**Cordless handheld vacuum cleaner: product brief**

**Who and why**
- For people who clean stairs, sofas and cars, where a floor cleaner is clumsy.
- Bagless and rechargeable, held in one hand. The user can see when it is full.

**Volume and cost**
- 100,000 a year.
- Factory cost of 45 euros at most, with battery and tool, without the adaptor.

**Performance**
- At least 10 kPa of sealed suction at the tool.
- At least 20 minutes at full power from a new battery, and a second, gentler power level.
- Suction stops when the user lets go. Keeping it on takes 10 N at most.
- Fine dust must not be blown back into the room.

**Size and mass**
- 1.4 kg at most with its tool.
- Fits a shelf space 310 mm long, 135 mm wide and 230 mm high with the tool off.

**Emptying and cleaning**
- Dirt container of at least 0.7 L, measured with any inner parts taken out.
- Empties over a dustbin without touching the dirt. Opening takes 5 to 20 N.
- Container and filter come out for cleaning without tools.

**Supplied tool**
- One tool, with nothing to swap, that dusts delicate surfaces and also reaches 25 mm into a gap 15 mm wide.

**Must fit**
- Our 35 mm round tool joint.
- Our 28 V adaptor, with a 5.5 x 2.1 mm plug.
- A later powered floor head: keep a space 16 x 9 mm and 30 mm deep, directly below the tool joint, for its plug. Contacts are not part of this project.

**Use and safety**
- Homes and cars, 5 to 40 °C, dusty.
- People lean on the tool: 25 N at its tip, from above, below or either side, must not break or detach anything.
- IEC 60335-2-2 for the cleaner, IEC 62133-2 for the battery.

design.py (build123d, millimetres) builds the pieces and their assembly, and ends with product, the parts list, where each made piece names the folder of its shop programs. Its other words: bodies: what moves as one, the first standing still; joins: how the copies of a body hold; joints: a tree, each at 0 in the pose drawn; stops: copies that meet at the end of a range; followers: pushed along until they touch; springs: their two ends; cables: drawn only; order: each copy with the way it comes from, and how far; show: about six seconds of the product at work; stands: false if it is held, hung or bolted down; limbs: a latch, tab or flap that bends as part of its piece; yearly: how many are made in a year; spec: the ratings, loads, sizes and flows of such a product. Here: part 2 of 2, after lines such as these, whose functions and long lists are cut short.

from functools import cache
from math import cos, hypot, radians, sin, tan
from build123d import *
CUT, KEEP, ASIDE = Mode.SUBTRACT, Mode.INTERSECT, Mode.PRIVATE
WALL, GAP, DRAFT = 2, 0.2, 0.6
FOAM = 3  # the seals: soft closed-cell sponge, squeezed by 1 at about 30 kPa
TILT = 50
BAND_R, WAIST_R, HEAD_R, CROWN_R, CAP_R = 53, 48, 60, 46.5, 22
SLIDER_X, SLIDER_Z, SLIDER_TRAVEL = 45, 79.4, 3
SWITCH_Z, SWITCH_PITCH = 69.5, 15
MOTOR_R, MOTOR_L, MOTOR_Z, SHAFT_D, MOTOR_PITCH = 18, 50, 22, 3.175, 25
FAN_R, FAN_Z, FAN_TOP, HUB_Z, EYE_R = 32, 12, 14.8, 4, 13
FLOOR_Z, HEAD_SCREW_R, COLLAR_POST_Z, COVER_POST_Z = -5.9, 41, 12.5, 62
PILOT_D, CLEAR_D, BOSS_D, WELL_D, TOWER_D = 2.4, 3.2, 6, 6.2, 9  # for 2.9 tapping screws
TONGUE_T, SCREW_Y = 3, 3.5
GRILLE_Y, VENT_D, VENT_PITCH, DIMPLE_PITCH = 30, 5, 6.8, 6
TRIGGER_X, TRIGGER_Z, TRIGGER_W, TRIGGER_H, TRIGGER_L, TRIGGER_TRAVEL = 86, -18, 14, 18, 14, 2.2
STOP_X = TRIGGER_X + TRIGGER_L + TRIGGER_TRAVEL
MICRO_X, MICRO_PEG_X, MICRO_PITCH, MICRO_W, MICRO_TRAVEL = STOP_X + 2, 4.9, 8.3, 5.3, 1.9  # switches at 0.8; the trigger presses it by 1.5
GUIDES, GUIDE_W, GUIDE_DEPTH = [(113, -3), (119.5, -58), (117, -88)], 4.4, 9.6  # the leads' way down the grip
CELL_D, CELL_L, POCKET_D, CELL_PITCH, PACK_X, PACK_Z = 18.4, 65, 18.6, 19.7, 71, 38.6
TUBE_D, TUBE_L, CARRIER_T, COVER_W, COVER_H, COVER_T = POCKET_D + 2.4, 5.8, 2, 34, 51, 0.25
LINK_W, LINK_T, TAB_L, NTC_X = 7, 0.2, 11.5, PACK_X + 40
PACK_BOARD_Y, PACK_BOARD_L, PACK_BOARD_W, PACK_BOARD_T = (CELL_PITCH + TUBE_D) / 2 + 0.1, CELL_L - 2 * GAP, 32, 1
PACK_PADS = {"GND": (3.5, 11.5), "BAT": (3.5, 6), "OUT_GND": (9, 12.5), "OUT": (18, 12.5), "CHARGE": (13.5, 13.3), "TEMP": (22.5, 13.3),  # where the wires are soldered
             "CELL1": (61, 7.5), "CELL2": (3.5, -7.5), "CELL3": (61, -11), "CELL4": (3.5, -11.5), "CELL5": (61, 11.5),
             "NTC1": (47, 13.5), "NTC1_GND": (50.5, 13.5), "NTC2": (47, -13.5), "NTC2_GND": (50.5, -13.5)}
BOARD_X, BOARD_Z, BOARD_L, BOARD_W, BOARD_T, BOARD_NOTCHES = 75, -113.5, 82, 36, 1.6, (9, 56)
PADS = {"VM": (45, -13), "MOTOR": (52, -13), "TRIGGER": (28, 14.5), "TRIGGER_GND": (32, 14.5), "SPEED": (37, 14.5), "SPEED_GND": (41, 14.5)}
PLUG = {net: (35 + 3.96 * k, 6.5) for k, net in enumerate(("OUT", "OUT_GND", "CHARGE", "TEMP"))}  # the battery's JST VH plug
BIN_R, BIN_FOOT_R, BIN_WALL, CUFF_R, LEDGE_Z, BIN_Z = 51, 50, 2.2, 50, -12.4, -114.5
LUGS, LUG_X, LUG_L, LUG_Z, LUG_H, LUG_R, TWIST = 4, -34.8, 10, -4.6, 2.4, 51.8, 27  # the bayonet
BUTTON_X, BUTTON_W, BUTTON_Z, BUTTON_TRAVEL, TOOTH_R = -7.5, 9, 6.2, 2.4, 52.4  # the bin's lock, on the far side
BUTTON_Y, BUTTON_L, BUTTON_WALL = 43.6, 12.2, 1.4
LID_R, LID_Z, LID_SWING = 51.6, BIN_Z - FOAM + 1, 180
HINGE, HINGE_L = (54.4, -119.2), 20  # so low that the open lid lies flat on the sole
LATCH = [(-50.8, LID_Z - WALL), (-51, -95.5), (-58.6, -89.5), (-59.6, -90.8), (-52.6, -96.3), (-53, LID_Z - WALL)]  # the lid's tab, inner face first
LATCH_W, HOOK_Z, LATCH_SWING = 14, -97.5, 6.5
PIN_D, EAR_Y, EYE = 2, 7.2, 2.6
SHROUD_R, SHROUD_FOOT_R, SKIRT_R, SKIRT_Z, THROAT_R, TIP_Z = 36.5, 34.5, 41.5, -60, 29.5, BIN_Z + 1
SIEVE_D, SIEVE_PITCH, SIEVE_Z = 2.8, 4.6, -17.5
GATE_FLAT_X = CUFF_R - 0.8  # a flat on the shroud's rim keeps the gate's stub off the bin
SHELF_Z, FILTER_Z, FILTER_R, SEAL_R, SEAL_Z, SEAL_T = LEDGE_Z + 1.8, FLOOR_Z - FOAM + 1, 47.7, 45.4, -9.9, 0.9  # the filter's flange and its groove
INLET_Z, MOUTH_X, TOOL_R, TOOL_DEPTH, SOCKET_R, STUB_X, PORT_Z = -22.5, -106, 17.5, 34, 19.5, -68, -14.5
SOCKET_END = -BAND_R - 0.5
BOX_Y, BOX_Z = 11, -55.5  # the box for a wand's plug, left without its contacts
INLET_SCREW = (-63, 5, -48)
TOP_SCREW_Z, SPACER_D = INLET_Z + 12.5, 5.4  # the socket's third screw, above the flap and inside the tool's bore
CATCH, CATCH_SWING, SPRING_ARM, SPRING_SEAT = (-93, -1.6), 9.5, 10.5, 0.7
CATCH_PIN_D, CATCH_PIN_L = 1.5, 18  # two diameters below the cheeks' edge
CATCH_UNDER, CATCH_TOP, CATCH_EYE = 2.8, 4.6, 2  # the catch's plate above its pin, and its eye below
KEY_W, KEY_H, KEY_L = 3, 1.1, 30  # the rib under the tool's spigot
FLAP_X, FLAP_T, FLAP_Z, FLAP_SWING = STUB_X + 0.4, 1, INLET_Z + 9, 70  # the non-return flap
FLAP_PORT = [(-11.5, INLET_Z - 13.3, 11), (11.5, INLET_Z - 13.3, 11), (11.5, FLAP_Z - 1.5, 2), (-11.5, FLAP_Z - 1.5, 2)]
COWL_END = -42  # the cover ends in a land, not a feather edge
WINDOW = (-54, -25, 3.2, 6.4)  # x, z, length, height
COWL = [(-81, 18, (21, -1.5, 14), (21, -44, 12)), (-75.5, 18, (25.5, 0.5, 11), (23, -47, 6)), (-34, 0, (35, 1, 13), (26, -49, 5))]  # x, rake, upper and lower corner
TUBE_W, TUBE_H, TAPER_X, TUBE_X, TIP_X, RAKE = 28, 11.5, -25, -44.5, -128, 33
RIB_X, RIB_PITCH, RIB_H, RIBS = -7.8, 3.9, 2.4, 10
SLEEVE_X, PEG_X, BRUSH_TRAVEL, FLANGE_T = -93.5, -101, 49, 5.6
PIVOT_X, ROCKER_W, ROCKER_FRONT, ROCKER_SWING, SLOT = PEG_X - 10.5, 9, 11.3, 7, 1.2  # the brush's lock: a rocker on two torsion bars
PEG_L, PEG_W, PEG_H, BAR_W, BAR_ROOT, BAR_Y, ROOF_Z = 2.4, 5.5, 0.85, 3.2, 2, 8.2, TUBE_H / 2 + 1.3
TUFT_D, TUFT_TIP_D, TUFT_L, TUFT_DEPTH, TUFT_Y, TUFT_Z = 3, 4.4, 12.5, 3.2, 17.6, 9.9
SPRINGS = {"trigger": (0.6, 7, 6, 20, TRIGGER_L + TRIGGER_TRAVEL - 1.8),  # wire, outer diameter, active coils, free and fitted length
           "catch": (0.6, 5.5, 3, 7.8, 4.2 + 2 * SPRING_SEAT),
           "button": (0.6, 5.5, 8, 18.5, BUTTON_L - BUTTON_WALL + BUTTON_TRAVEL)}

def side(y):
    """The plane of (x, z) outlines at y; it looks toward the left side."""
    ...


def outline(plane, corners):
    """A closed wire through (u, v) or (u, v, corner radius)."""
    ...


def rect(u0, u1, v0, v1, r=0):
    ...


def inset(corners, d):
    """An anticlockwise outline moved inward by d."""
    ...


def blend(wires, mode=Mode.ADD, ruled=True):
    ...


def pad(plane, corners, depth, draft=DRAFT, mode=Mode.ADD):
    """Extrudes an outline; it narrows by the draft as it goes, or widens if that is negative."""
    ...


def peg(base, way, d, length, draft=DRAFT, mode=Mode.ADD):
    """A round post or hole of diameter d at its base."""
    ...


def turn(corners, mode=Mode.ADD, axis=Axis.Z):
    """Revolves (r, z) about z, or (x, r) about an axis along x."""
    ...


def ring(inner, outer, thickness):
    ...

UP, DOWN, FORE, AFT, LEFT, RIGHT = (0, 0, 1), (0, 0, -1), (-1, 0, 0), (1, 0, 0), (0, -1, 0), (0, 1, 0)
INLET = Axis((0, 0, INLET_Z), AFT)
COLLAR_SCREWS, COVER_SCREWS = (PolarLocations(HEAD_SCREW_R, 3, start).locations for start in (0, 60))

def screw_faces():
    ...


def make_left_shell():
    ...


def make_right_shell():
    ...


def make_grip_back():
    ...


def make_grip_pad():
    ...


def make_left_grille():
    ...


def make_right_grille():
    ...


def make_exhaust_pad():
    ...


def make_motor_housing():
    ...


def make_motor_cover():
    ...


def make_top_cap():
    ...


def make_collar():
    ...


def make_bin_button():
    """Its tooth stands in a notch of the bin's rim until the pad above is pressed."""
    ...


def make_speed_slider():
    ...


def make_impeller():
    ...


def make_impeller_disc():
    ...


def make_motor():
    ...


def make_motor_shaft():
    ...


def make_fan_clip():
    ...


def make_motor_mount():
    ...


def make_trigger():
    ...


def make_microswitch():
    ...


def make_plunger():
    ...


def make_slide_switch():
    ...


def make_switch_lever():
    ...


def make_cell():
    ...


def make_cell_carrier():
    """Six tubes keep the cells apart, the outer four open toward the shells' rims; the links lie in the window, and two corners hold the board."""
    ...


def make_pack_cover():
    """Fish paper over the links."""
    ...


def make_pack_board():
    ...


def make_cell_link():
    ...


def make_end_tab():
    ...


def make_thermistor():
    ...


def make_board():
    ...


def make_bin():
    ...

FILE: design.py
def make_lid():
    (x, z), under = HINGE, LID_Z - WALL
    with BuildPart() as part:
        turn([(0, under + 1), (23, under + 1), (24.5, under), (46, under), (46.2, under - 1.7), (47.8, under - 1.7), (48, under), (LID_R, under), (LID_R, BIN_Z - 0.3), (BIN_FOOT_R + 0.6, BIN_Z - 0.3),
              (BIN_FOOT_R + 0.6, LID_Z), (46, LID_Z), (45.5, BIN_Z + 2.5), (44.3, BIN_Z + 2.5), (44.1, LID_Z), (25, LID_Z), (23.5, LID_Z + 1), (0, LID_Z + 1)])
        pad(side(EAR_Y - GAP), [(BIN_FOOT_R + 0.6, under), (x - EYE, under), (x - EYE, z - EYE, 1.5), (x + EYE, z - EYE, 2.4), (x + EYE, z + EYE, 2.4), (x - 1.2, z + EYE), (BIN_FOOT_R + 0.6, BIN_Z - 0.4)], 2 * (EAR_Y - GAP), 0)
        peg((x, EAR_Y, z), LEFT, PIN_D + GAP, 2 * EAR_Y, 0, CUT)
        pad(side(LATCH_W / 2), LATCH, LATCH_W, 0)
        pad(Plane.YZ.offset(-54), [(-2.2, HOOK_Z - 4.4, 1.5), (2.2, HOOK_Z - 4.4, 1.5), (2.2, HOOK_Z), (-2.2, HOOK_Z)], 4, 0, CUT)
    return part.part


SHROUD_BORE = [(0, -63), (THROAT_R, -63), (THROAT_R, SKIRT_Z), (SHROUD_FOOT_R - 1.8, SKIRT_Z), (SHROUD_R - 1.8, SHELF_Z), (0, SHELF_Z)]


def make_shroud(more=0):
    """It lies on the bin's ledge, under the filter; more thickens the sieve's webs on each side."""
    rim = CUFF_R - 0.3
    with BuildPart() as scoop:  # turns the air along the bin's wall
        pad(Plane.YZ.offset(-28), [(-15, -41.8), (17.5, -41.8), (17.5, LEDGE_Z + 1), (15.6, LEDGE_Z + 1), (15.6, -39.9), (-15, -39.9)], -21)
        peg((0, 0, 0), DOWN, 2 * (BIN_R - BIN_WALL) - 1.6, 45, 0, KEEP)
    with BuildPart() as part:
        turn([(0, SHELF_Z), (rim, SHELF_Z), (rim, LEDGE_Z), (rim - 1.5, LEDGE_Z), (SHROUD_R + more, LEDGE_Z - 0.3), (SHROUD_FOOT_R + more, SKIRT_Z), (SKIRT_R, SKIRT_Z - 3.5, 1),
              (SKIRT_R, SKIRT_Z - 6), (SKIRT_R - 1.5, SKIRT_Z - 6), (SKIRT_R - 1.6, SKIRT_Z - 4.6), (SHROUD_FOOT_R - 0.5, SKIRT_Z - 1.8), (0, SKIRT_Z - 1.8)])
        add(scoop.part)
        pad(Plane.YZ.offset(0.2 - rim), rect(-1, 1, LEDGE_Z - 1.8, LEDGE_Z + 1), 14.5, -1)
        turn(SHROUD_BORE, CUT)
        pad(Plane.XY.offset(SHELF_Z), rect(GATE_FLAT_X, CUFF_R, -8, 8), -WALL, 0, CUT)
        holes = [(SIEVE_PITCH * i, 0, SIEVE_Z - SIEVE_PITCH * (k + i % 2 / 2)) for i in range(-4, 5) for k in range(9 - i % 2)]
        with PolarLocations(0, 3, 0, 270), Locations(holes):
            peg((0, -24, 0), LEFT, SIEVE_D - 2 * more, 14, 0, CUT)
    return part.part


CONE_BORE = [(0, TIP_Z - 1), (8.4, TIP_Z - 1), (9.2, -96, 45), (18.5, -76, 25), (THROAT_R - 1.9, SKIRT_Z - 3), (THROAT_R - 1.8, SKIRT_Z + 2), (0, SKIRT_Z + 2)]


def make_cone():
    neck, under = THROAT_R - 0.1, SKIRT_Z - 1.9
    with BuildPart() as part:
        turn([(0, TIP_Z), (10, TIP_Z), (10.8, -96.4, 44), (19.9, -76.9, 24), (neck + 0.5, under - 0.8), (neck + 0.5, under), (neck, under), (neck, SKIRT_Z), (neck + 2.6, SKIRT_Z),
              (neck + 2.6, SKIRT_Z + 1.6), (0, SKIRT_Z + 1.6)])
        turn(CONE_BORE, CUT)
    return part.part


def make_filter():
    foot = SHELF_Z - 42
    with BuildPart() as part:
        with BuildSketch(Plane.XY.offset(foot)), PolarLocations(23.5, 24):  # the pleats, as leaves between which the air passes
            Rectangle(9, 1)
        extrude(amount=42)
        turn(rect(17, FILTER_R, SHELF_Z, FILTER_Z))
        turn(rect(SEAL_R, CUFF_R, SEAL_Z, SEAL_Z + SEAL_T), CUT)
        peg((0, 0, foot), DOWN, 58, 2, 0)
    return part.part


def make_filter_seal():
    """Stretched into the filter's groove; the air outside presses its thin lip against the bin."""
    with BuildPart() as part:
        turn([(SEAL_R - 0.1, SEAL_Z), (FILTER_R + 0.3, SEAL_Z), (CUFF_R + 0.5, SEAL_Z + 1.4), (CUFF_R + 0.2, SEAL_Z + 1.9), (FILTER_R + 0.3, SEAL_Z + SEAL_T), (SEAL_R - 0.1, SEAL_Z + SEAL_T)])
    return part.part


def make_rim_gasket():  # outside the collar's screw wells
    return ring(FILTER_R - 3.2, FILTER_R, FOAM)


def make_lid_gasket():
    return ring(46.2, BIN_FOOT_R + 0.3, FOAM)


def make_tip_seal():
    return ring(0, 11, FOAM)


# Inlet
SEAT_X = MOUTH_X + TOOL_DEPTH
INLET_SCREWS = [*((INLET_SCREW[0] - WALL, s * INLET_SCREW[1], INLET_SCREW[2]) for s in (-1, 1)), (SEAT_X, 0, TOP_SCREW_Z)]


def socket_front():
    """The socket's hollows that open forward."""
    with BuildPart() as part:
        turn([(MOUTH_X - 1, 0), (SEAT_X, 0), (SEAT_X, TOOL_R - 0.2), (MOUTH_X - 1, TOOL_R + 0.15)], axis=INLET)
        pad(Plane.YZ.offset(FLAP_X), FLAP_PORT, SEAT_X - FLAP_X, -10)
        blend([outline(Plane.YZ.offset(MOUTH_X + x), rect(-KEY_W / 2 - play, KEY_W / 2 + play, INLET_Z - TOOL_R - KEY_H - 0.5 + x / 100, INLET_Z - 15)) for x, play in ((-1, 2), (4, 0.4), (KEY_L + 1, 0.15))])
        pad(Plane.YZ.offset(MOUTH_X - 1), rect(1.6 - BOX_Y, BOX_Y - 1.6, BOX_Z + 1.8, INLET_Z - SOCKET_R - 0.9, 2.5), INLET_SCREW[0] - WALL - MOUTH_X + 1)
    return part.part


def socket_rear():
    """The socket's hollows that open toward the bin."""
    sx, sy, sz = INLET_SCREW
    with BuildPart() as part:
        peg((SEAT_X + WALL, 0, INLET_Z), AFT, 2 * TOOL_R, 20, -DRAFT)
        pad(Plane.YZ.offset(FLAP_X), inset(FLAP_PORT, -1), SEAT_X - FLAP_X, -12, CUT)  # the flap's seat
        pad(Plane.YZ.offset(sx), rect(2 - BOX_Y, BOX_Y - 2, BOX_Z + 2.2, INLET_Z - SOCKET_R - 0.2, 2.5), 14, -DRAFT)
        with GridLocations(0, 2 * sy, 1, 2):
            peg((sx, 0, sz), FORE, CLEAR_D, WALL, 0)
        peg((STUB_X, 0, TOP_SCREW_Z), FORE, SPACER_D, STUB_X - SEAT_X, -DRAFT, CUT)  # this spacer sets the gasket's squeeze
        peg((STUB_X, 0, TOP_SCREW_Z), FORE, CLEAR_D, STUB_X - SEAT_X, 0)
    return part.part


def catch_pocket():
    with BuildPart() as part:
        pad(Plane.XY.offset(-8), rect(-115, -70, 0.1 - EAR_Y, EAR_Y - 0.1), 13, -DRAFT)
        peg((MOUTH_X, 0, INLET_Z), AFT, 2 * SOCKET_R, 50, 0, CUT)
        peg((CATCH[0] + SPRING_ARM, 0, INLET_Z + SOCKET_R - SPRING_SEAT), UP, SPRINGS["catch"][1] + 0.4, 2, 0)
    return part.part


def make_inlet_socket():
    x, z = CATCH
    with BuildPart() as part:
        pad(side(0), rect(MOUTH_X, -51.5, BOX_Z, INLET_Z - 12), BOX_Y)
        fillet(part.faces().sort_by(Axis.Y)[0].edges().sort_by(Axis.Z)[0], 4)
        pad(side(0), [(MOUTH_X - 5, -4.5, 1), (MOUTH_X, -4.5), (MOUTH_X, -8), (-78, -8), (-78, 0.6, 1), (MOUTH_X - 5, 2.6, 2)], CATCH_PIN_L / 2 + 0.2)
        mirror(about=Plane.XZ)
        peg((MOUTH_X, 0, INLET_Z), AFT, 2 * SOCKET_R, SOCKET_END - MOUTH_X, 0)
        add([socket_front(), socket_rear(), catch_pocket()], mode=CUT)
        pad(Plane.XY.offset(BOX_Z + 11), rect(SOCKET_END, -50, -15, 15), 12, 0, CUT)
        peg((x, 15, z), LEFT, CATCH_PIN_D - 0.01, 30, 0, CUT)
    return part.part


def make_inlet_gasket():
    """A ring that seals the socket to the bin, and the flap that hangs from it and keeps the dirt in."""
    x = SEAT_X + WALL
    with BuildPart() as part:
        pad(Plane.YZ.offset(x), [(-13.5, FLAP_Z + 0.3), (13.5, FLAP_Z + 0.3), (6.5, FLAP_Z + 6.3), (-6.5, FLAP_Z + 6.3)], STUB_X - x, 0)
        pad(Plane.YZ.offset(STUB_X), rect(-9, 9, FLAP_Z + 0.3, FLAP_Z + 2.7), FLAP_X + FLAP_T - STUB_X, 0)
        pad(Plane.YZ.offset(FLAP_X), [(y, FLAP_Z + 1 if z > INLET_Z else z, r) for y, z, r in inset(FLAP_PORT, -1)], FLAP_T, 0)
        pad(Plane.YZ.offset(x), rect(-BOSS_D / 2 - GAP, BOSS_D / 2 + GAP, FLAP_Z + 0.2, 0), 5, 0, CUT)  # room for the top screw
        turn(rect(x, STUB_X + 0.3, TOOL_R - 2.2, TOOL_R - 0.1), axis=INLET)
    return part.part


def cowl(wall):
    """The inlet cover's outside, moved in by wall."""
    wires = []
    for (x, rake, *corners), shift in zip(COWL, (1, 0.4, 0.5)):
        plane = Plane((x + shift * wall, 0, INLET_Z), x_dir=RIGHT, z_dir=(cos(radians(rake)), 0, sin(radians(rake))))
        right = [(y, (z - INLET_Z) / cos(radians(rake)), r) for y, z, r in corners]
        wires.append(outline(plane, inset(right[::-1] + [(-y, z, r) for y, z, r in right], wall)))
    return Solid.make_loft(wires, True)


def cowl_openings():
    """What the inlet cover leaves free for the socket and the bin."""
    with BuildPart() as part:
        peg((-95, 0, INLET_Z), AFT, 2 * (SOCKET_R + 0.1), 30, -DRAFT)
        pad(Plane.YZ.offset(-95), rect(-BOX_Y - 0.1, BOX_Y + 0.1, -60, INLET_Z), 60, -DRAFT)
        pad(Plane.YZ.offset(COWL_END), rect(-60, 60, -80, 30), 30, 0)
        turn([(0, -60), (BIN_R - 0.2, -60), (BIN_R + GAP, -13.2), (BAND_R + GAP, -11.2), (BAND_R + 0.3, 5), (0, 5)])
    return part.part


def catch_slot():
    with BuildPart() as part:
        pad(Plane.YZ.offset(-77), rect(-CATCH_PIN_L / 2 - 0.4, CATCH_PIN_L / 2 + 0.4, -6, 5), -20, -DRAFT)
    return part.part


def cowl_windows():
    x, z, length, height = WINDOW
    with BuildPart() as part:
        pad(side(60), rect(x - length / 2, x + length / 2, z - height / 2, z + height / 2, 0.5), 120, 0)
    return part.part


def make_inlet_cover():
    with BuildPart() as part:
        add(cowl(0))
        add([cowl(1.8), cowl_openings(), cowl_windows(), catch_slot()], mode=CUT)
    return part.part


def make_tool_catch():
    """About its pin. The hook bears just above the pin, so that a pull on the tool doesn't open it."""
    y, nose = EAR_Y - GAP, [(-19, 1.2), (-17.6, -0.4), (-17, -0.4)]
    with BuildPart() as part:
        pad(side(WALL - EAR_Y), [(-17, CATCH_TOP - 1), nose[-1], (-10, -CATCH_EYE), (0, -CATCH_EYE), (14.5, 0.3), (14.5, CATCH_TOP - 1)], WALL - GAP, 0)
        peg((0, 0, 0), LEFT, CATCH_PIN_D + GAP, EAR_Y, 0, CUT)
        mirror(about=Plane.XZ)
        pad(side(y), [(-19, CATCH_TOP, 1.5), *nose, (-17, CATCH_UNDER, 0.5), (15.4, CATCH_UNDER), (15.4, CATCH_TOP, 1)], 2 * y, 0)
        peg((SPRING_ARM, 0, CATCH_UNDER), UP, SPRINGS["catch"][1] + 0.4, SPRING_SEAT, 0, CUT)
    return part.part


def make_pin(d, length):
    with BuildPart() as part:
        peg((0, 0, 0), UP, d, length, 0)
        chamfer(part.edges().filter_by(GeomType.CIRCLE), 0.2)
    return part.part

# Tool, about the middle of the socket's mouth
def oval(x, half_w, half_h):
    return Wire([Edge.make_ellipse(half_w, half_h, Plane.YZ.offset(x))])

def waist(x, more=0):
    """The nozzle's section at x, where it goes from round to flat."""
    share = min(max((x - TAPER_X) / (TUBE_X - TAPER_X), 0), 1)
    return TOOL_R + more + share * (TUBE_W / 2 + 2.3 - TOOL_R), TOOL_R + more + share * (TUBE_H / 2 + 1.9 - TOOL_R)


def flat_tube(more):
    return rect(-TUBE_W / 2 - more, TUBE_W / 2 + more, -TUBE_H / 2 - more, TUBE_H / 2 + more, TUBE_H / 2 + more - 1)


def raked(x):
    return Plane((x, 0, 0), x_dir=RIGHT, z_dir=(cos(radians(RAKE)), 0, sin(radians(RAKE))))


def nozzle_bore():
    with BuildPart() as part:
        peg((TAPER_X + 0.5, 0, 0), AFT, 2 * TOOL_R - 4.4, TOOL_DEPTH - TAPER_X + 1, -0.5)
        blend([oval(TAPER_X + 0.5, *waist(TAPER_X, -2.25)), oval(TUBE_X + 1.2, *waist(TUBE_X, -1.4))])
        pad(Plane.YZ.offset(TUBE_X + 1.2), flat_tube(-1.2), TIP_X - TUBE_X - 8, 0.5)
    return part.part


def make_nozzle():
    top, x0, x1 = TUBE_H / 2, PEG_X - PEG_L / 2 - 0.1, PEG_X + PEG_L / 2 + 0.3
    with BuildPart() as part:
        pad(Plane.YZ.offset(TUBE_X), flat_tube(0), TIP_X - TUBE_X - 6, 0)
        split(bisect_by=raked(TIP_X))
        turn([(TAPER_X, 0), (TOOL_DEPTH, 0), (TOOL_DEPTH, TOOL_R - 0.6), (TOOL_DEPTH - 1, TOOL_R - 0.3), (0, TOOL_R), (TAPER_X, TOOL_R)], axis=Axis.X)
        blend([oval(x, *waist(x)) for x in (TAPER_X, TUBE_X)])
        for x in (RIB_X - k * RIB_PITCH for k in range(RIBS)):
            blend([oval(x + dx, *waist(x, more)) for dx, more in ((-0.9, -0.8), (-0.45, RIB_H), (0.45, RIB_H), (0.9, -0.8))])
        pad(side(4.8), [(-3.8, TOOL_R - 2), (0, TOOL_R - 2), (0, TOOL_R + 2.6), (-2.8, TOOL_R + 5), (-3.8, TOOL_R + 5)], 9.6, 0)  # the catch's lug
        pad(Plane.XY.offset(-TOOL_R - KEY_H), rect(0, KEY_L, -KEY_W / 2, KEY_W / 2, 1), 2, 0)
        add(nozzle_bore(), mode=CUT)
        pad(side(PEG_W / 2 + GAP), rect(x0, x1, top - PEG_H - 0.05, top + 1), PEG_W + 2 * GAP, 0, CUT)  # square walls lock the brush forward
        with Locations((BRUSH_TRAVEL, 0, 0)):  # drawn back, it rests in a pocket that a pull frees it from
            pad(side(PEG_W / 2 + GAP), [(x0, top - 0.6), (x1, top - 0.6), (x1, top + 0.6), (x0 - 2, top + 0.6)], PEG_W + 2 * GAP, 0, CUT)
            pad(side(1.5), [(x0 - 2, top - 0.5), (x0 - 2, top + 0.1), (x0 - 9, top + 0.1)], 3, 0, CUT)
    return part.part


TUFTS = [(y, z) for z in (-TUFT_Z, TUFT_Z) for y in (-14.4, -9.6, -4.8, 0, 4.8, 9.6, 14.4)] + [(y, z) for y in (-TUFT_Y, TUFT_Y) for z in (-4.8, 0, 4.8)]
TUFT_ROOTS = [(TIP_X - z * tan(radians(RAKE)) + TUFT_DEPTH, y, z) for y, z in TUFTS]


def sleeve_bore(length):
    """The brush collar's bore is closest at the peg, and widens toward both ends."""
    with BuildPart() as part:
        pad(Plane.YZ.offset(PEG_X), flat_tube(0.12), length, -1.1)
        pad(Plane.YZ.offset(PEG_X), rect(-BAR_Y, BAR_Y, 0, ROOF_Z), length, -1.1)
    return part.part


def tuft_holes():
    return [Solid.make_cone(TUFT_D / 2 - 0.08, TUFT_D / 2, TUFT_DEPTH + 2, Plane(root, z_dir=FORE)) for root in TUFT_ROOTS]


def make_brush_collar():
    """Pressing the button tips the rocker, which lifts its peg out of the nozzle."""
    top, bar, y, front, rear = TUBE_H / 2 + WALL + 0.3, BAR_W / 2, ROCKER_W / 2, PEG_X - PEG_L / 2, PEG_X + PEG_L / 2
    with BuildPart() as flange:
        pad(Plane.YZ.offset(TIP_X - 10), rect(-TUFT_Y - 3.4, TUFT_Y + 3.4, -TUFT_Z - 2.6, TUFT_Z + 2.6, 6.5), 26, 1)
        split(bisect_by=raked(TIP_X))
        split(bisect_by=raked(TIP_X + FLANGE_T), keep=Keep.BOTTOM)
    with BuildPart() as part:
        pad(Plane.YZ.offset(SLEEVE_X), flat_tube(WALL), TIP_X - SLEEVE_X - 8, -1.1)
        pad(Plane.YZ.offset(SLEEVE_X), rect(-9, 9, top - 1, top + 0.3, 0.5), TIP_X - SLEEVE_X - 8, -1.1)
        split(bisect_by=raked(TIP_X + 1))
        add(flange.part)
        with Locations((PIVOT_X - 7, 0, top - 2.6)):
            Sphere(5)
        pad(side(BAR_ROOT), [(PIVOT_X - 7, top), (rear, top), (PIVOT_X + bar, top + 1.3), (PIVOT_X - 7, top + 1.4)], 2 * BAR_ROOT, 0)
        peg((SLEEVE_X + 3.5, -20, -0.5), RIGHT, 15, 40, 0, CUT)
        add([sleeve_bore(12), sleeve_bore(-45)], mode=CUT)
        for way, end in ((-1, ROCKER_FRONT), (1, rear - PIVOT_X)):  # the slots round either arm and along the torsion bars
            half = [(end, y), (bar + SLOT, y), (bar + SLOT, BAR_ROOT), (bar, BAR_ROOT), (bar, BAR_Y), (bar + SLOT, BAR_Y), (bar + SLOT, y + SLOT), (end + SLOT, y + SLOT)]
            pad(Plane.XY.offset(TUBE_H / 2 + 0.5), [(PIVOT_X + way * u, v) for u, v in half + [(u, -v) for u, v in half[::-1]]], 5, 0, CUT)
        pad(side(PEG_W / 2), [(PIVOT_X + bar + SLOT, ROOF_Z + 0.3), (front, TUBE_H / 2 + 0.3), (front, TUBE_H / 2 - PEG_H), (rear, TUBE_H / 2 - PEG_H), (rear, ROOF_Z + 0.3)], PEG_W, 0)
        add(tuft_holes(), mode=CUT)
    return part.part


def make_tuft():
    with BuildPart() as part:
        turn([(0, 0), (0, TUFT_D / 2), (-TUFT_DEPTH - 1.2, TUFT_D / 2), (-TUFT_DEPTH - TUFT_L - 2, TUFT_TIP_D / 2), (-TUFT_DEPTH - TUFT_L - 2, 0)], axis=Axis.X)
        split(bisect_by=raked(-TUFT_DEPTH - TUFT_L))
    return part.part


def make_spring(name):
    wire, outer, coils, free, fitted = SPRINGS[name]
    return ring(outer / 2 - wire, outer / 2, fitted)


def make_screw(d, length, head_d, head_h, point):
    with BuildPart() as part:
        turn([(0, -length), (d / 2 - point / 2, -length), (d / 2, point - length), (d / 2, 0), (head_d / 2, 0), (head_d / 2, head_h, head_h / 2), (0, head_h)])
        with PolarLocations(0, 2, 0, 180):
            pad(Plane.XY.offset(head_h), rect(-d / 2, d / 2, -0.35, 0.35), -head_h / 2, 0, CUT)
    return part.part


TOOL = Pos(MOUTH_X, 0, INLET_Z)
TIPPED = Rot(0, -TILT, 0)
POSE = Pos(0, 0, -min((TIPPED * TOOL * Pos(root) * make_tuft()).bounding_box().min.Z for root in TUFT_ROOTS[:1])) * TIPPED


def on(x, y, z, way=UP, x_dir=None):
    """The place of a piece whose z axis points that way."""
    return POSE * Plane((x, y, z), x_dir=x_dir, z_dir=way).location


def at(x, y, z):
    return list((POSE * Pos(x, y, z)).position)


def to(way, length=1):
    return list((TIPPED * Pos(Vector(way) * length)).position)


CELLS = [(y * CELL_PITCH / 2, PACK_Z + z * CELL_PITCH) for y, z in ((-1, -1), (-1, 0), (-1, 1), (1, 1), (1, 0), (1, -1))]  # in series, from minus
LINKS = [((PACK_X, FORE) if k % 2 else (PACK_X + CELL_L, AFT), a, b) for k, (a, b) in enumerate(zip(CELLS, CELLS[1:]))]

if __name__ == "__main__":
    screw, small_screw, motor_screw = make_screw(2.9, 13, 5.5, 2.4, 2.3), make_screw(2.2, 6.5, 4.2, 1.8, 1.8), make_screw(3, 6, 5.6, 2.4, 0.4)
    cell, carrier, link, tab, tuft, foam = make_cell(), make_cell_carrier(), make_cell_link(), make_end_tab(), make_tuft(), make_exhaust_pad()
    cover, thermistor = make_pack_cover(), make_thermistor()
    assembly = Compound(children=[
        POSE * make_left_shell(),  # Left shell-1
        POSE * make_right_shell(),  # Right shell-1
        *[on(x, SCREW_Y, z, RIGHT) * screw for x, z, y in screw_faces()],  # Shell screw
        POSE * make_grip_back(),  # Grip back-1
        POSE * make_grip_pad(),  # Grip pad-1
        POSE * make_left_grille(),  # Left grille-1
        POSE * make_right_grille(),  # Right grille-1
        *[on(105, s * (GRILLE_Y - 1.8), 42, (0, -s, 0), AFT) * foam for s in (-1, 1)],  # Exhaust pad
        POSE * make_motor_housing(),  # Motor housing-1
        POSE * make_motor_cover(),  # Motor cover-1
        POSE * make_top_cap(),  # Top cap-1
        POSE * make_collar(),  # Collar-1
        POSE * make_bin_button(),  # Bin button-1
        on(BUTTON_X, BUTTON_Y - BUTTON_TRAVEL, BUTTON_Z, RIGHT) * make_spring("button"),  # Button spring-1
        *[POSE * place * Pos(0, 0, COVER_POST_Z - WALL) * Rot(180, 0, 0) * screw for place in COVER_SCREWS],  # Cover screw
        *[POSE * place * Pos(0, 0, COLLAR_POST_Z - WALL) * Rot(180, 0, 0) * screw for place in COLLAR_SCREWS],  # Collar screw
        POSE * Pos(0, 0, MOTOR_Z) * make_motor(),  # Motor-1
        POSE * Pos(0, 0, MOTOR_Z) * make_motor_shaft(),  # Motor shaft-1
        *[on(0, s * MOTOR_PITCH / 2, MOTOR_Z - WALL, DOWN) * ring(1.6, 3.5, 0.5) for s in (-1, 1)],  # Motor washer
        *[on(0, s * MOTOR_PITCH / 2, MOTOR_Z - WALL - 0.5, DOWN) * motor_screw for s in (-1, 1)],  # Motor screw
        POSE * Pos(0, 0, MOTOR_Z + MOTOR_L) * make_motor_mount(),  # Motor mount-1
        POSE * make_impeller(),  # Impeller-1
        POSE * make_impeller_disc(),  # Impeller disc-1
        on(0, 0, HUB_Z, DOWN) * make_fan_clip(),  # Fan clip-1
        POSE * Pos(SLIDER_X - SLIDER_TRAVEL / 2, 0, SLIDER_Z + 0.1) * make_speed_slider(),  # Speed slider-1
        POSE * Pos(SLIDER_X, 0, SWITCH_Z) * make_slide_switch(),  # Slide switch-1
        POSE * Pos(SLIDER_X - SLIDER_TRAVEL / 2, 0, SWITCH_Z + 0.1) * make_switch_lever(),  # Switch lever-1
        *[on(SLIDER_X + s * SWITCH_PITCH / 2, 0, SWITCH_Z - 0.5, DOWN) * small_screw for s in (-1, 1)],  # Switch screw
        POSE * Pos(TRIGGER_X, 0, TRIGGER_Z) * make_trigger(),  # Trigger-1
        on(STOP_X, 0, TRIGGER_Z, FORE) * make_spring("trigger"),  # Trigger spring-1
        POSE * Pos(MICRO_X, 0, TRIGGER_Z) * make_microswitch(),  # Microswitch-1
        POSE * Pos(MICRO_X, 0, TRIGGER_Z) * make_plunger(),  # Plunger-1
        *[(on(PACK_X + CELL_L, y, z, FORE) if k % 2 else on(PACK_X, y, z, AFT)) * cell for k, (y, z) in enumerate(CELLS)],  # Cell
        *[on(x, 0, PACK_Z, way, RIGHT) * carrier for x, way in ((PACK_X, AFT), (PACK_X + CELL_L, FORE))],  # Cell carrier
        *[on(x, (a[0] + b[0]) / 2, (a[1] + b[1]) / 2, way, (0, b[0] - a[0], b[1] - a[1])) * link for (x, way), a, b in LINKS],  # Cell link
        *[on(PACK_X, y, z, FORE, UP) * tab for y, z in (CELLS[0], CELLS[-1])],  # End tab
        *[on(x, 0, PACK_Z, way, RIGHT) * cover for x, way in ((PACK_X - CARRIER_T, FORE), (PACK_X + CELL_L + CARRIER_T, AFT))],  # Pack cover
        *[on(NTC_X, y + CELL_D / 2, z, RIGHT, AFT) * thermistor for y, z in (CELLS[5], CELLS[3])],  # Thermistor
        on(PACK_X + GAP, PACK_BOARD_Y, PACK_Z, RIGHT, AFT) * make_pack_board(),  # Pack board-1
        POSE * Pos(BOARD_X, 0, BOARD_Z) * make_board(),  # Control board-1
        POSE * make_bin(),  # Bin-1
        POSE * make_lid(),  # Lid-1
        on(HINGE[0], -HINGE_L / 2, HINGE[1], RIGHT) * make_pin(PIN_D, HINGE_L),  # Hinge pin-1
        on(CATCH[0], -CATCH_PIN_L / 2, CATCH[1], RIGHT) * make_pin(CATCH_PIN_D, CATCH_PIN_L),  # Catch pin-1
        POSE * make_shroud(),  # Shroud-1
        POSE * make_cone(),  # Cone-1
        POSE * make_filter(),  # Filter-1
        POSE * make_filter_seal(),  # Filter seal-1
        POSE * Pos(0, 0, FLOOR_Z - FOAM) * make_rim_gasket(),  # Rim gasket-1
        POSE * Pos(0, 0, LID_Z) * make_lid_gasket(),  # Lid gasket-1
        POSE * Pos(0, 0, LID_Z + 1) * make_tip_seal(),  # Tip seal-1
        POSE * make_inlet_gasket(),  # Inlet gasket-1
        POSE * make_inlet_socket(),  # Inlet socket-1
        POSE * make_inlet_cover(),  # Inlet cover-1
        *[on(*head, FORE) * screw for head in INLET_SCREWS],  # Inlet screw
        POSE * Pos(CATCH[0], 0, CATCH[1]) * make_tool_catch(),  # Tool catch-1
        on(CATCH[0] + SPRING_ARM, 0, INLET_Z + SOCKET_R - SPRING_SEAT) * make_spring("catch"),  # Catch spring-1
        POSE * TOOL * make_nozzle(),  # Nozzle-1
        POSE * TOOL * make_brush_collar(),  # Brush collar-1
        *[POSE * TOOL * Pos(root) * tuft for root in TUFT_ROOTS],  # Tuft
    ])

GREY, BLUE, BLACK = "#7b7e85 paint", "#2f5f80 paint", "#2a2a2c plastic"
STAINLESS = {"finish": "stainless steel", "material": "stainless steel 304"}


def made(name, material, finish, **more):
    return {name: {"folder": name.lower().replace(" ", "_"), "material": material, "finish": finish, **more}}


def bought(name, what, **more):
    return {name: {"bought": what, **more}}


def copies(name, count):
    return [f"{name}-{k + 1}" for k in range(count)]


def put(names, way=None, travel=30, **more):
    names = [names] if isinstance(names, str) else names
    return {"put": names, **({"from": to(way), "travel": travel} if way else {}), **more}


def joint(name, kind, base, point, axis, span=None, **more):
    return {"name": name, "type": kind, "on": base, "moves": name, "at": at(*point), "axis": to(axis), **({"range": span} if span else {}), **more}


def lead(points, d=0.9, colour="white"):
    points = [Vector(p) for p in points]
    return {"d": d, "finish": f"{colour} plastic", "through": [["frame", at(*p), to((b - a).normalized())] for a, p, b in zip(points[:1] + points, points, points[1:] + points[-1:])]}


def to_pack_board(net):
    """A lead's last two points, over and on its pad."""
    (u, v), y = PACK_PADS[net], PACK_BOARD_Y + PACK_BOARD_T
    return [(PACK_X + GAP + u, y + 1.8, PACK_Z - v), (PACK_X + GAP + u, y, PACK_Z - v)]


def from_cells(net, x, way, y, z, dz, *look):
    """From a link or tab, under the cover, through the carrier's notch to the pack board."""
    notch, out = PACK_Z + (1 if z > PACK_Z else -1) * CELL_PITCH / 2 + dz, x + way[0] * 1.1
    return lead([(x + way[0] * LINK_T, y, z), (out, y + 2, notch), (out, 15, notch), (out, PACK_BOARD_Y + 1.5, notch), *to_pack_board(net)], *look)


def down_grip(net, start, dx, y, *look):
    """From the points of start through the guides, in its lane (dx, y), to the control board."""
    u, v = {**PADS, **PLUG}[net]
    down = [(x + dx, y, z) for x, z in ((GUIDES[0][0] - 1, 0), GUIDES[0], (116.5, -20), (120.5, -40), *GUIDES[1:]) if z < start[-1][2]]
    return lead([*start, *down, (GUIDES[-1][0] + dx, y, -93), (BOARD_X + u + 1, v, -103), (BOARD_X + u, v, BOARD_Z + BOARD_T)], *look)


def from_pack(net):
    x, y, z = to_pack_board(net)[0]
    return [*to_pack_board(net)[::-1], (x - 1, y - 1, 17), (x - 2, 16.5, 9.5), (x, 8, 6.5), (106, -2, 6)]


def from_head(y):
    return [(50, y, 55), (62, y, 40), (PACK_X - 4.6, y, 26), (PACK_X - 4.6, y, 9), (PACK_X + 1, y, 5), (105, y, 4)]


THICK, CRIMPED = 1.8, 1.7  # AWG 20, and AWG 22: the thinnest lead that a JST VH contact grips
CABLES = [
    *[from_cells(net, PACK_X, FORE, y, z + TAB_L - 6, dz, THICK, colour) for net, (y, z), dz, colour in (("GND", CELLS[0], 1.3, "black"), ("BAT", CELLS[5], -1.3, "red"))],
    *[from_cells(f"CELL{k + 1}", x, way, (a[0] + b[0]) / 2, (a[1] + b[1]) / 2, (1.6, -1.6, 0, 1, -1)[k]) for k, ((x, way), a, b) in enumerate(LINKS)],
    *[lead([(NTC_X + 4, y + CELL_D / 2 + 0.6, z + s / 2), (NTC_X + 7 + s, y + CELL_D / 2 + 2, z + s / 2), *to_pack_board(net + end)], colour="yellow")
      for net, (y, z) in (("NTC1", CELLS[5]), ("NTC2", CELLS[3])) for end, s in (("", 1), ("_GND", -1))],
    *[down_grip(net, from_pack(net), *rest) for net, *rest in (("OUT", 1, -6.4, THICK, "red"), ("OUT_GND", -1, -6.4, THICK, "black"), ("CHARGE", 1, -4.4, CRIMPED), ("TEMP", -1, -4.4, CRIMPED))],
    *[down_grip(net, [(9, 7 * s, MOTOR_Z + MOTOR_L + 4), (15, 2.6 * s, 75.4), (24, 2.2 * s, 75), (33, s - 7, 68), *from_head(s - 6.6)], s, -8.4, THICK, colour) for net, s, colour in (("VM", 1, "red"), ("MOTOR", -1, "blue"))],
    *[down_grip(net, [(MICRO_X + 9.5, 0, TRIGGER_Z + 5 * s), (MICRO_X + 12, -2, TRIGGER_Z + 5 * s - 3)], -1.2, s / 2 - 2.5, 0.9, "green") for net, s in (("TRIGGER", 1), ("TRIGGER_GND", -1))],
    *[down_grip(net, [(SLIDER_X + 3 * s, 0, SWITCH_Z - 8.5), (SLIDER_X + 3 * s + 1, -2, 58), *from_head(s / 2 - 3.6)], 1.2, s / 2 - 2.5, 0.9, "grey") for net, s in (("SPEED", 1), ("SPEED_GND", -1))],
]
TUFT_COPIES, CELL_COPIES = copies("Tuft", len(TUFTS)), copies("Cell", 6)
MOTOR = "brushed DC motor 545 22.2 V 127 W 39000 rpm, vented, with thermal cut-out, suppressed in its end cap (a choke and 4.7 nF to the can at each brush)"
MICROSWITCH, SLIDE_SWITCH = "sealed long-stroke microswitch 13.3 x 5.3 x 6.5 with posts, 24 V 1 A", "slide switch SPST with detent and ears, 30 V 0.5 A"
product = {
    "name": "Cordless handheld cyclone vacuum cleaner",
    "yearly": 100000,
    "stands": False,

    "pieces": {
        **made("Left shell", "ABS V0", GREY), **made("Right shell", "ABS V0", GREY),
        **made("Grip back", "ABS", BLUE), **made("Grip pad", "TPE", "black rubber"),

        **made("Left grille", "ABS V0", BLUE), **made("Right grille", "ABS V0", BLUE), **made("Exhaust pad", "foam", "black foam"),  # flame-retardant open-cell foam, drawn solid
        **made("Motor housing", "PC-ABS V0", GREY), **made("Motor cover", "ABS V0", GREY), **made("Top cap", "ABS V0", "#55575c paint"), **made("Collar", "ABS", BLUE),
        **made("Motor mount", "rubber EPDM", "black rubber"), **made("Impeller", "PA6-GF30", BLACK), **made("Impeller disc", "PA6-GF30", BLACK),
        **made("Speed slider", "ABS", "#2f5f80 plastic"), **made("Trigger", "ABS", BLACK), **made("Trigger spring", "spring steel", "steel"),
        **made("Cell carrier", "PC-ABS V0", BLACK), **made("Cell link", "steel DC01", "nickel"), **made("End tab", "steel DC01", "nickel"), **made("Pack cover", "card", "#3d5c4a paper"),
        **made("Pack board", "FR4", "green"), **made("Control board", "FR4", "green"),
        **made("Bin", "PC", "clear"), **made("Lid", "PC", "clear"), **made("Bin button", "acetal (POM)", "#2f5f80 plastic"), **made("Button spring", "spring steel", "steel"),
        **made("Shroud", "PP", "#6d7288 plastic"), **made("Cone", "PP", "#4f5878 plastic"), **made("Filter seal", "silicone", "#55506a rubber"),
        **made("Rim gasket", "foam", "black foam"), **made("Lid gasket", "foam", "#3a3c48 foam"), **made("Tip seal", "foam", "#3a3c48 foam"), **made("Inlet gasket", "silicone", "black rubber"),
        **made("Inlet socket", "ABS", GREY), **made("Inlet cover", "ABS", GREY), **made("Tool catch", "acetal (POM)", "#7b7e85 plastic"), **made("Catch spring", "stainless steel 304", "stainless steel"),
        **made("Nozzle", "PP", BLACK), **made("Brush collar", "PP", BLACK),
        **bought("Shell screw", "TAPPING 2.9x13"), **bought("Cover screw", "TAPPING 2.9x13"), **bought("Collar screw", "TAPPING 2.9x13"), **bought("Inlet screw", "TAPPING 2.9x13"),
        **bought("Switch screw", "TAPPING 2.2x6.5"), **bought("Motor screw", "ISO7045 M3x6"),
        **bought("Hinge pin", "knurled hinge pin 2 x 20", **STAINLESS, grams=0.5), **bought("Catch pin", "knurled hinge pin 1.5 x 18", **STAINLESS, grams=0.25),  # drawn without their knurls
        **bought("Motor washer", "DIN137 M3"), **bought("Fan clip", "push-on retaining washer for a 3.175 shaft", finish="blackened steel", material="spring steel", grams=0.1),
        **bought("Cell", "Li-ion cell 18650, 3.7 V 2200 mAh 10 A, steel can", material="steel DC01", finish="#8f7fc0 plastic", grams=45),  # its sleeve and the insulating ring at plus are left undrawn
        **bought("Motor", MOTOR, finish="zinc steel", material="steel", grams=165,
                 threads=[{"male": False, "d": 3, "pitch": 0.5, "from": [0, s * MOTOR_PITCH / 2, 0], "to": [0, s * MOTOR_PITCH / 2, 6]} for s in (-1, 1)]),
        **bought("Motor shaft", MOTOR, finish="steel", material="steel", grams=5),
        **bought("Microswitch", MICROSWITCH, finish=BLACK, material="PA6", grams=1), **bought("Plunger", MICROSWITCH, finish="red plastic", material="PA6", grams=0.1),
        **bought("Slide switch", SLIDE_SWITCH, finish="nickel", material="steel", grams=1), **bought("Switch lever", SLIDE_SWITCH, finish=BLACK, material="PA6", grams=0.1),
        **bought("Thermistor", "NTC thermistor 10k, film type", finish="amber plastic", material="epoxy", grams=0.2),
        **bought("Filter", "pleated HEPA filter cartridge 58 x 46 with flange", finish="white paper", material="paper", grams=25),  # with plastic end caps
        **bought("Tuft", "nylon bristle tuft 3 x 17", finish="#161616 plastic", material="PA6", grams=0.1),
    },
    "bodies": {
        "frame": ["Left shell-1"], "fan": ["Motor shaft-1", "Impeller-1", "Impeller disc-1", "Fan clip-1"],
        "button": ["Bin button-1"], "trigger": ["Trigger-1"], "plunger": ["Plunger-1"], "speed": ["Speed slider-1", "Switch lever-1"],
        "bin": ["Bin-1", "Shroud-1", "Cone-1", "Filter-1", "Filter seal-1", "Inlet socket-1", "Inlet cover-1", "Inlet gasket-1", *copies("Inlet screw", len(INLET_SCREWS)), "Hinge pin-1", "Catch pin-1", "Catch spring-1"],
        "lid": ["Lid-1", "Lid gasket-1", "Tip seal-1"], "catch": ["Tool catch-1"], "nozzle": ["Nozzle-1"], "brush": ["Brush collar-1", *TUFT_COPIES],
    },
    "joins": [
        ["Grip pad-1", "Grip back-1", "overmould"], ["Left grille-1", "Left shell-1", "snap"], ["Right grille-1", "Right shell-1", "snap"],
        ["Exhaust pad-1", "Left grille-1", "glue"], ["Exhaust pad-2", "Right grille-1", "glue"], ["Top cap-1", "Motor cover-1", "snap"], ["Rim gasket-1", "Collar-1", "glue"],
        ["Motor mount-1", "Motor-1", "press"], ["Impeller-1", "Motor shaft-1", "press"], ["Speed slider-1", "Switch lever-1", "press"],
        ["Fan clip-1", "Motor shaft-1", "press"],  # its claws bite the shaft and hold the impeller against the end of the flat
        ["Impeller disc-1", "Impeller-1", "weld"],  # ultrasonic
        *[[f"Cell link-{k + 1}", cell, "weld"] for k in range(5) for cell in CELL_COPIES[k:k + 2]],
        *[[cell, carrier, "glue"] for cell in CELL_COPIES for carrier in copies("Cell carrier", 2)],  # so that no knock or twist loads the welded links
        ["End tab-1", "Cell-1", "weld"], ["End tab-2", "Cell-6", "weld"], ["Thermistor-1", "Cell-6", "glue"], ["Thermistor-2", "Cell-4", "glue"],
        ["Pack cover-1", "Cell carrier-1", "glue"], ["Pack cover-2", "Cell carrier-2", "glue"], ["Filter seal-1", "Filter-1", "press"],
        ["Hinge pin-1", "Bin-1", "press"], ["Catch pin-1", "Inlet socket-1", "press"], ["Inlet cover-1", "Bin-1", "snap"], ["Cone-1", "Shroud-1", "snap"],
        ["Lid gasket-1", "Lid-1", "glue"], ["Tip seal-1", "Lid-1", "glue"],
        *[[tuft, "Brush collar-1", "press"] for tuft in TUFT_COPIES],  # each is folded round a wire anchor that bites into its hole
    ],
    "joints": [
        joint("fan", "hinge", "frame", (0, 0, MOTOR_Z), DOWN),  # the blades trail
        joint("trigger", "slide", "frame", (TRIGGER_X, 0, TRIGGER_Z), AFT, [0, TRIGGER_TRAVEL]),
        joint("plunger", "slide", "frame", (MICRO_X, 0, TRIGGER_Z), AFT, [0, MICRO_TRAVEL]),
        joint("speed", "slide", "frame", (SLIDER_X, 0, SWITCH_Z), AFT, [0, SLIDER_TRAVEL], holds_by=["Switch lever-1", "Slide switch-1"]),
        joint("button", "slide", "frame", (BUTTON_X, BUTTON_Y, BUTTON_Z), LEFT, [0, BUTTON_TRAVEL]),
        # Untwisted, the bin sinks 1 down the ramps, and then comes away down and forward
        joint("bin", "hinge", "frame", (0, 0, 0), DOWN, [0, TWIST], after={"button": BUTTON_TRAVEL}, holds_by=["Bin button-1", "Bin-1"], lifted=True),
        joint("lid", "hinge", "bin", (HINGE[0], 0, HINGE[1]), LEFT, [0, LID_SWING], after={"latch": LATCH_SWING}, holds_by="hand"),  # unlatched, it falls open
        joint("catch", "hinge", "bin", (CATCH[0], 0, CATCH[1]), RIGHT, [0, CATCH_SWING]),
        joint("nozzle", "slide", "bin", (MOUTH_X, 0, INLET_Z), FORE, [0, TOOL_DEPTH + 6], after={"catch": CATCH_SWING}, holds_by=["Tool catch-1", "Nozzle-1"], comes_out=True, lifted=True),
        joint("brush", "slide", "nozzle", (MOUTH_X + PEG_X, 0, INLET_Z), AFT, [0, BRUSH_TRAVEL], after={"rocker": ROCKER_SWING}, holds_by=["rocker", "Nozzle-1"]),
    ],
    "limbs": [{"name": "latch", "of": "Lid-1", "box": [[-61, -LATCH_W, BIN_Z - GAP], [-BIN_FOOT_R, LATCH_W, -88]], "at": at(-LID_R, 0, BIN_Z - GAP), "axis": to(LEFT), "range": [0, LATCH_SWING]},
              {"name": "rocker", "of": "Brush collar-1", "box": [[PIVOT_X - ROCKER_FRONT - 0.4, -ROCKER_W / 2 - 0.3, 4], [PEG_X + PEG_L / 2 + 0.4, ROCKER_W / 2 + 0.3, 12]],
               "at": at(MOUTH_X + PIVOT_X, 0, INLET_Z + ROOF_Z + 0.8), "axis": to(LEFT), "range": [0, ROCKER_SWING]},
              {"name": "flap", "of": "Inlet gasket-1", "box": [[FLAP_X - 0.05, -13, INLET_Z - 15], [FLAP_X + FLAP_T + 0.5, 13, FLAP_Z]], "at": at(FLAP_X + FLAP_T / 2, 0, FLAP_Z), "axis": to(LEFT), "range": [0, FLAP_SWING]}],
    "followers": [{"joint": "plunger", "between": ["Plunger-1", "Trigger-1"], "toward": -1}],
    "stops": [
        {"joint": "trigger", "at": 0, "between": ["Trigger-1", "Left shell-1"]}, {"joint": "trigger", "at": TRIGGER_TRAVEL, "between": ["Trigger-1", "Left shell-1"]},
        {"joint": "button", "at": 0, "between": ["Bin button-1", "Collar-1"]}, {"joint": "button", "at": BUTTON_TRAVEL, "between": ["Bin button-1", "Collar-1"]},
        {"joint": "bin", "at": 0, "between": ["Bin-1", "Collar-1"]}, {"joint": "bin", "at": TWIST, "between": ["Bin-1", "Collar-1"]},
        {"joint": "lid", "at": LID_SWING, "between": ["Lid-1", "Left shell-1"]}, {"joint": "catch", "at": CATCH_SWING, "between": ["Tool catch-1", "Inlet socket-1"]},
        {"joint": "brush", "at": BRUSH_TRAVEL, "between": ["Brush collar-1", "Nozzle-1"]},  # at 0 the peg's square face stops it in its pocket
    ],
    "springs": [
        {"copy": "Trigger spring-1", "from": ["frame", at(STOP_X, 0, TRIGGER_Z)], "to": ["trigger", at(TRIGGER_X + 1.8, 0, TRIGGER_Z)]},
        {"copy": "Catch spring-1", "from": ["bin", at(CATCH[0] + SPRING_ARM, 0, INLET_Z + SOCKET_R - SPRING_SEAT)], "to": ["catch", at(CATCH[0] + SPRING_ARM, 0, CATCH[1] + CATCH_UNDER + SPRING_SEAT)]},
        {"copy": "Button spring-1", "from": ["frame", at(BUTTON_X, BUTTON_Y - BUTTON_TRAVEL, BUTTON_Z)], "to": ["button", at(BUTTON_X, BUTTON_Y + BUTTON_L - BUTTON_WALL, BUTTON_Z)]},
    ],
    "cables": CABLES,
    "order": [  # the pad is moulded onto the grip back, the lid's latch and the brush's peg snap over, and the leads are soldered before the shells close
        {"group": "fan", "steps": [put("Impeller-1"), put("Impeller disc-1", DOWN)]},  # once it is on the motor's shaft, the fan is balanced to G6.3 by milling its land
        {"group": "button", "steps": [put("Bin button-1"), put("Button spring-1", LEFT)]},
        {"group": "collar", "steps": [put("Collar-1"), put("@button", UP)]},
        {"group": "cover", "steps": [put("Motor cover-1"), put("Top cap-1", UP), put("Speed slider-1", DOWN), put(["Slide switch-1", "Switch lever-1"], DOWN), put(copies("Switch screw", 2), DOWN)]},
        {"group": "head", "steps": [
            put("Motor housing-1"), put(["Motor-1", "Motor shaft-1"], UP, 70), put(copies("Motor washer", 2), DOWN), put(copies("Motor screw", 2), DOWN), put("@fan", DOWN), put("Fan clip-1", DOWN),
            put("Motor mount-1", UP), put("@cover", UP),
            put(copies("Cover screw", 3), DOWN, 80), put("@collar", DOWN), put(copies("Collar screw", 3), DOWN, 40), put("Rim gasket-1", DOWN)]},
        {"group": "battery", "steps": [
            put("Cell carrier-1"), *[put(cell, AFT) for cell in CELL_COPIES], put("Pack board-1", AFT), put("Cell carrier-2", AFT), put(copies("Cell link", 5)[::2], AFT),
            put([*copies("Cell link", 5)[1::2], *copies("End tab", 2)], FORE), put(copies("Thermistor", 2), RIGHT), put("Pack cover-1", FORE), put("Pack cover-2", AFT)]},
        {"group": "grip", "steps": [put("Grip back-1"), put("Grip pad-1", AFT)]},
        {"group": "trigger", "steps": [put("Trigger-1"), put("Trigger spring-1", AFT)]},
        {"group": "left grille", "steps": [put("Left grille-1"), put("Exhaust pad-1", RIGHT)]},
        {"group": "right grille", "steps": [put("Right grille-1"), put("Exhaust pad-2", LEFT)]},
        {"group": "lid", "steps": [put("Lid-1"), put(["Lid gasket-1", "Tip seal-1"], UP)]},
        {"group": "shroud", "steps": [put("Shroud-1"), put("Cone-1", UP, 115)]},
        {"group": "filter", "steps": [put("Filter-1"), put("Filter seal-1", UP)]},
        {"group": "socket", "steps": [put("Inlet socket-1"), put("Inlet gasket-1", AFT), put("Catch spring-1", UP)]},
        {"group": "tool", "steps": [put("Brush collar-1"), put(TUFT_COPIES, FORE), put("Nozzle-1", AFT, 50)]},
        {"group": "bin", "steps": [
            put("Bin-1"), put("Inlet cover-1", FORE, 40), put("@socket", FORE, 45), put(copies("Inlet screw", len(INLET_SCREWS)), FORE, 60), put("@tool", FORE, 45), put("Tool catch-1", UP), put("Catch pin-1", RIGHT, 40),
            put("@shroud", UP, 120), put("@filter", UP, 60), put("@lid", path=[to(FORE, 1.6), to(DOWN, 30)]), put("Hinge pin-1", RIGHT, 60)]},
        put("Left shell-1"), put("@head", RIGHT, 70), put("@battery", RIGHT, 40), put("Control board-1", RIGHT), put(["Microswitch-1", "Plunger-1"], RIGHT), put("@trigger", RIGHT), put("@grip", AFT, 50),
        put("Right shell-1", RIGHT, 70), put(copies("Shell screw", len(screw_faces())), RIGHT, 50), put("@left grille", LEFT), put("@right grille", RIGHT),
        put("@bin", turn={"at": at(0, 0, 0), "axis": to(DOWN), "angle": TWIST}, path=[to(DOWN, 9.5), to(FORE, 120)], aside={"Bin button-1": to(LEFT, BUTTON_TRAVEL)}),
    ],
    "show": [
        {"move": {"trigger": TRIGGER_TRAVEL}, "seconds": 0.3}, {"light": True, "seconds": 0.2}, {"move": {"fan": 1440, "flap": FLAP_SWING, "rocker": ROCKER_SWING}, "seconds": 0.9, "steady": True},
        {"move": {"speed": SLIDER_TRAVEL, "brush": BRUSH_TRAVEL, "fan": 3600}, "seconds": 1.2, "steady": True}, {"move": {"trigger": 0, "flap": 0}, "seconds": 0.3},
        {"move": {"latch": LATCH_SWING}, "seconds": 0.3}, {"move": {"lid": 80}, "seconds": 1}, {"move": {"lid": 0}, "seconds": 0.9}, {"move": {"latch": 0, "brush": 0, "speed": 0}, "seconds": 0.8},
        {"move": {"rocker": 0}, "seconds": 0.2},
    ],
    "spec": {"volts": 22.2, "watts": 127, "run_hours": 0.35, "grams": 1190,
             "loads": [{"on": "Nozzle-1", "newtons": 30, "way": to(UP), "at": at(MOUTH_X + TIP_X + 8, 0, INLET_Z)}],
             # The 0.1 bar is suction, and the air goes on through the open-cell pads and the grilles' holes
             "flows": [{"of": "air", "bar": 0.1, "in": at(MOUTH_X + TIP_X - 2, 0, INLET_Z), "out": at(105, 6 - GRILLE_Y, 42), "open": {"flap": FLAP_SWING}}]},
}
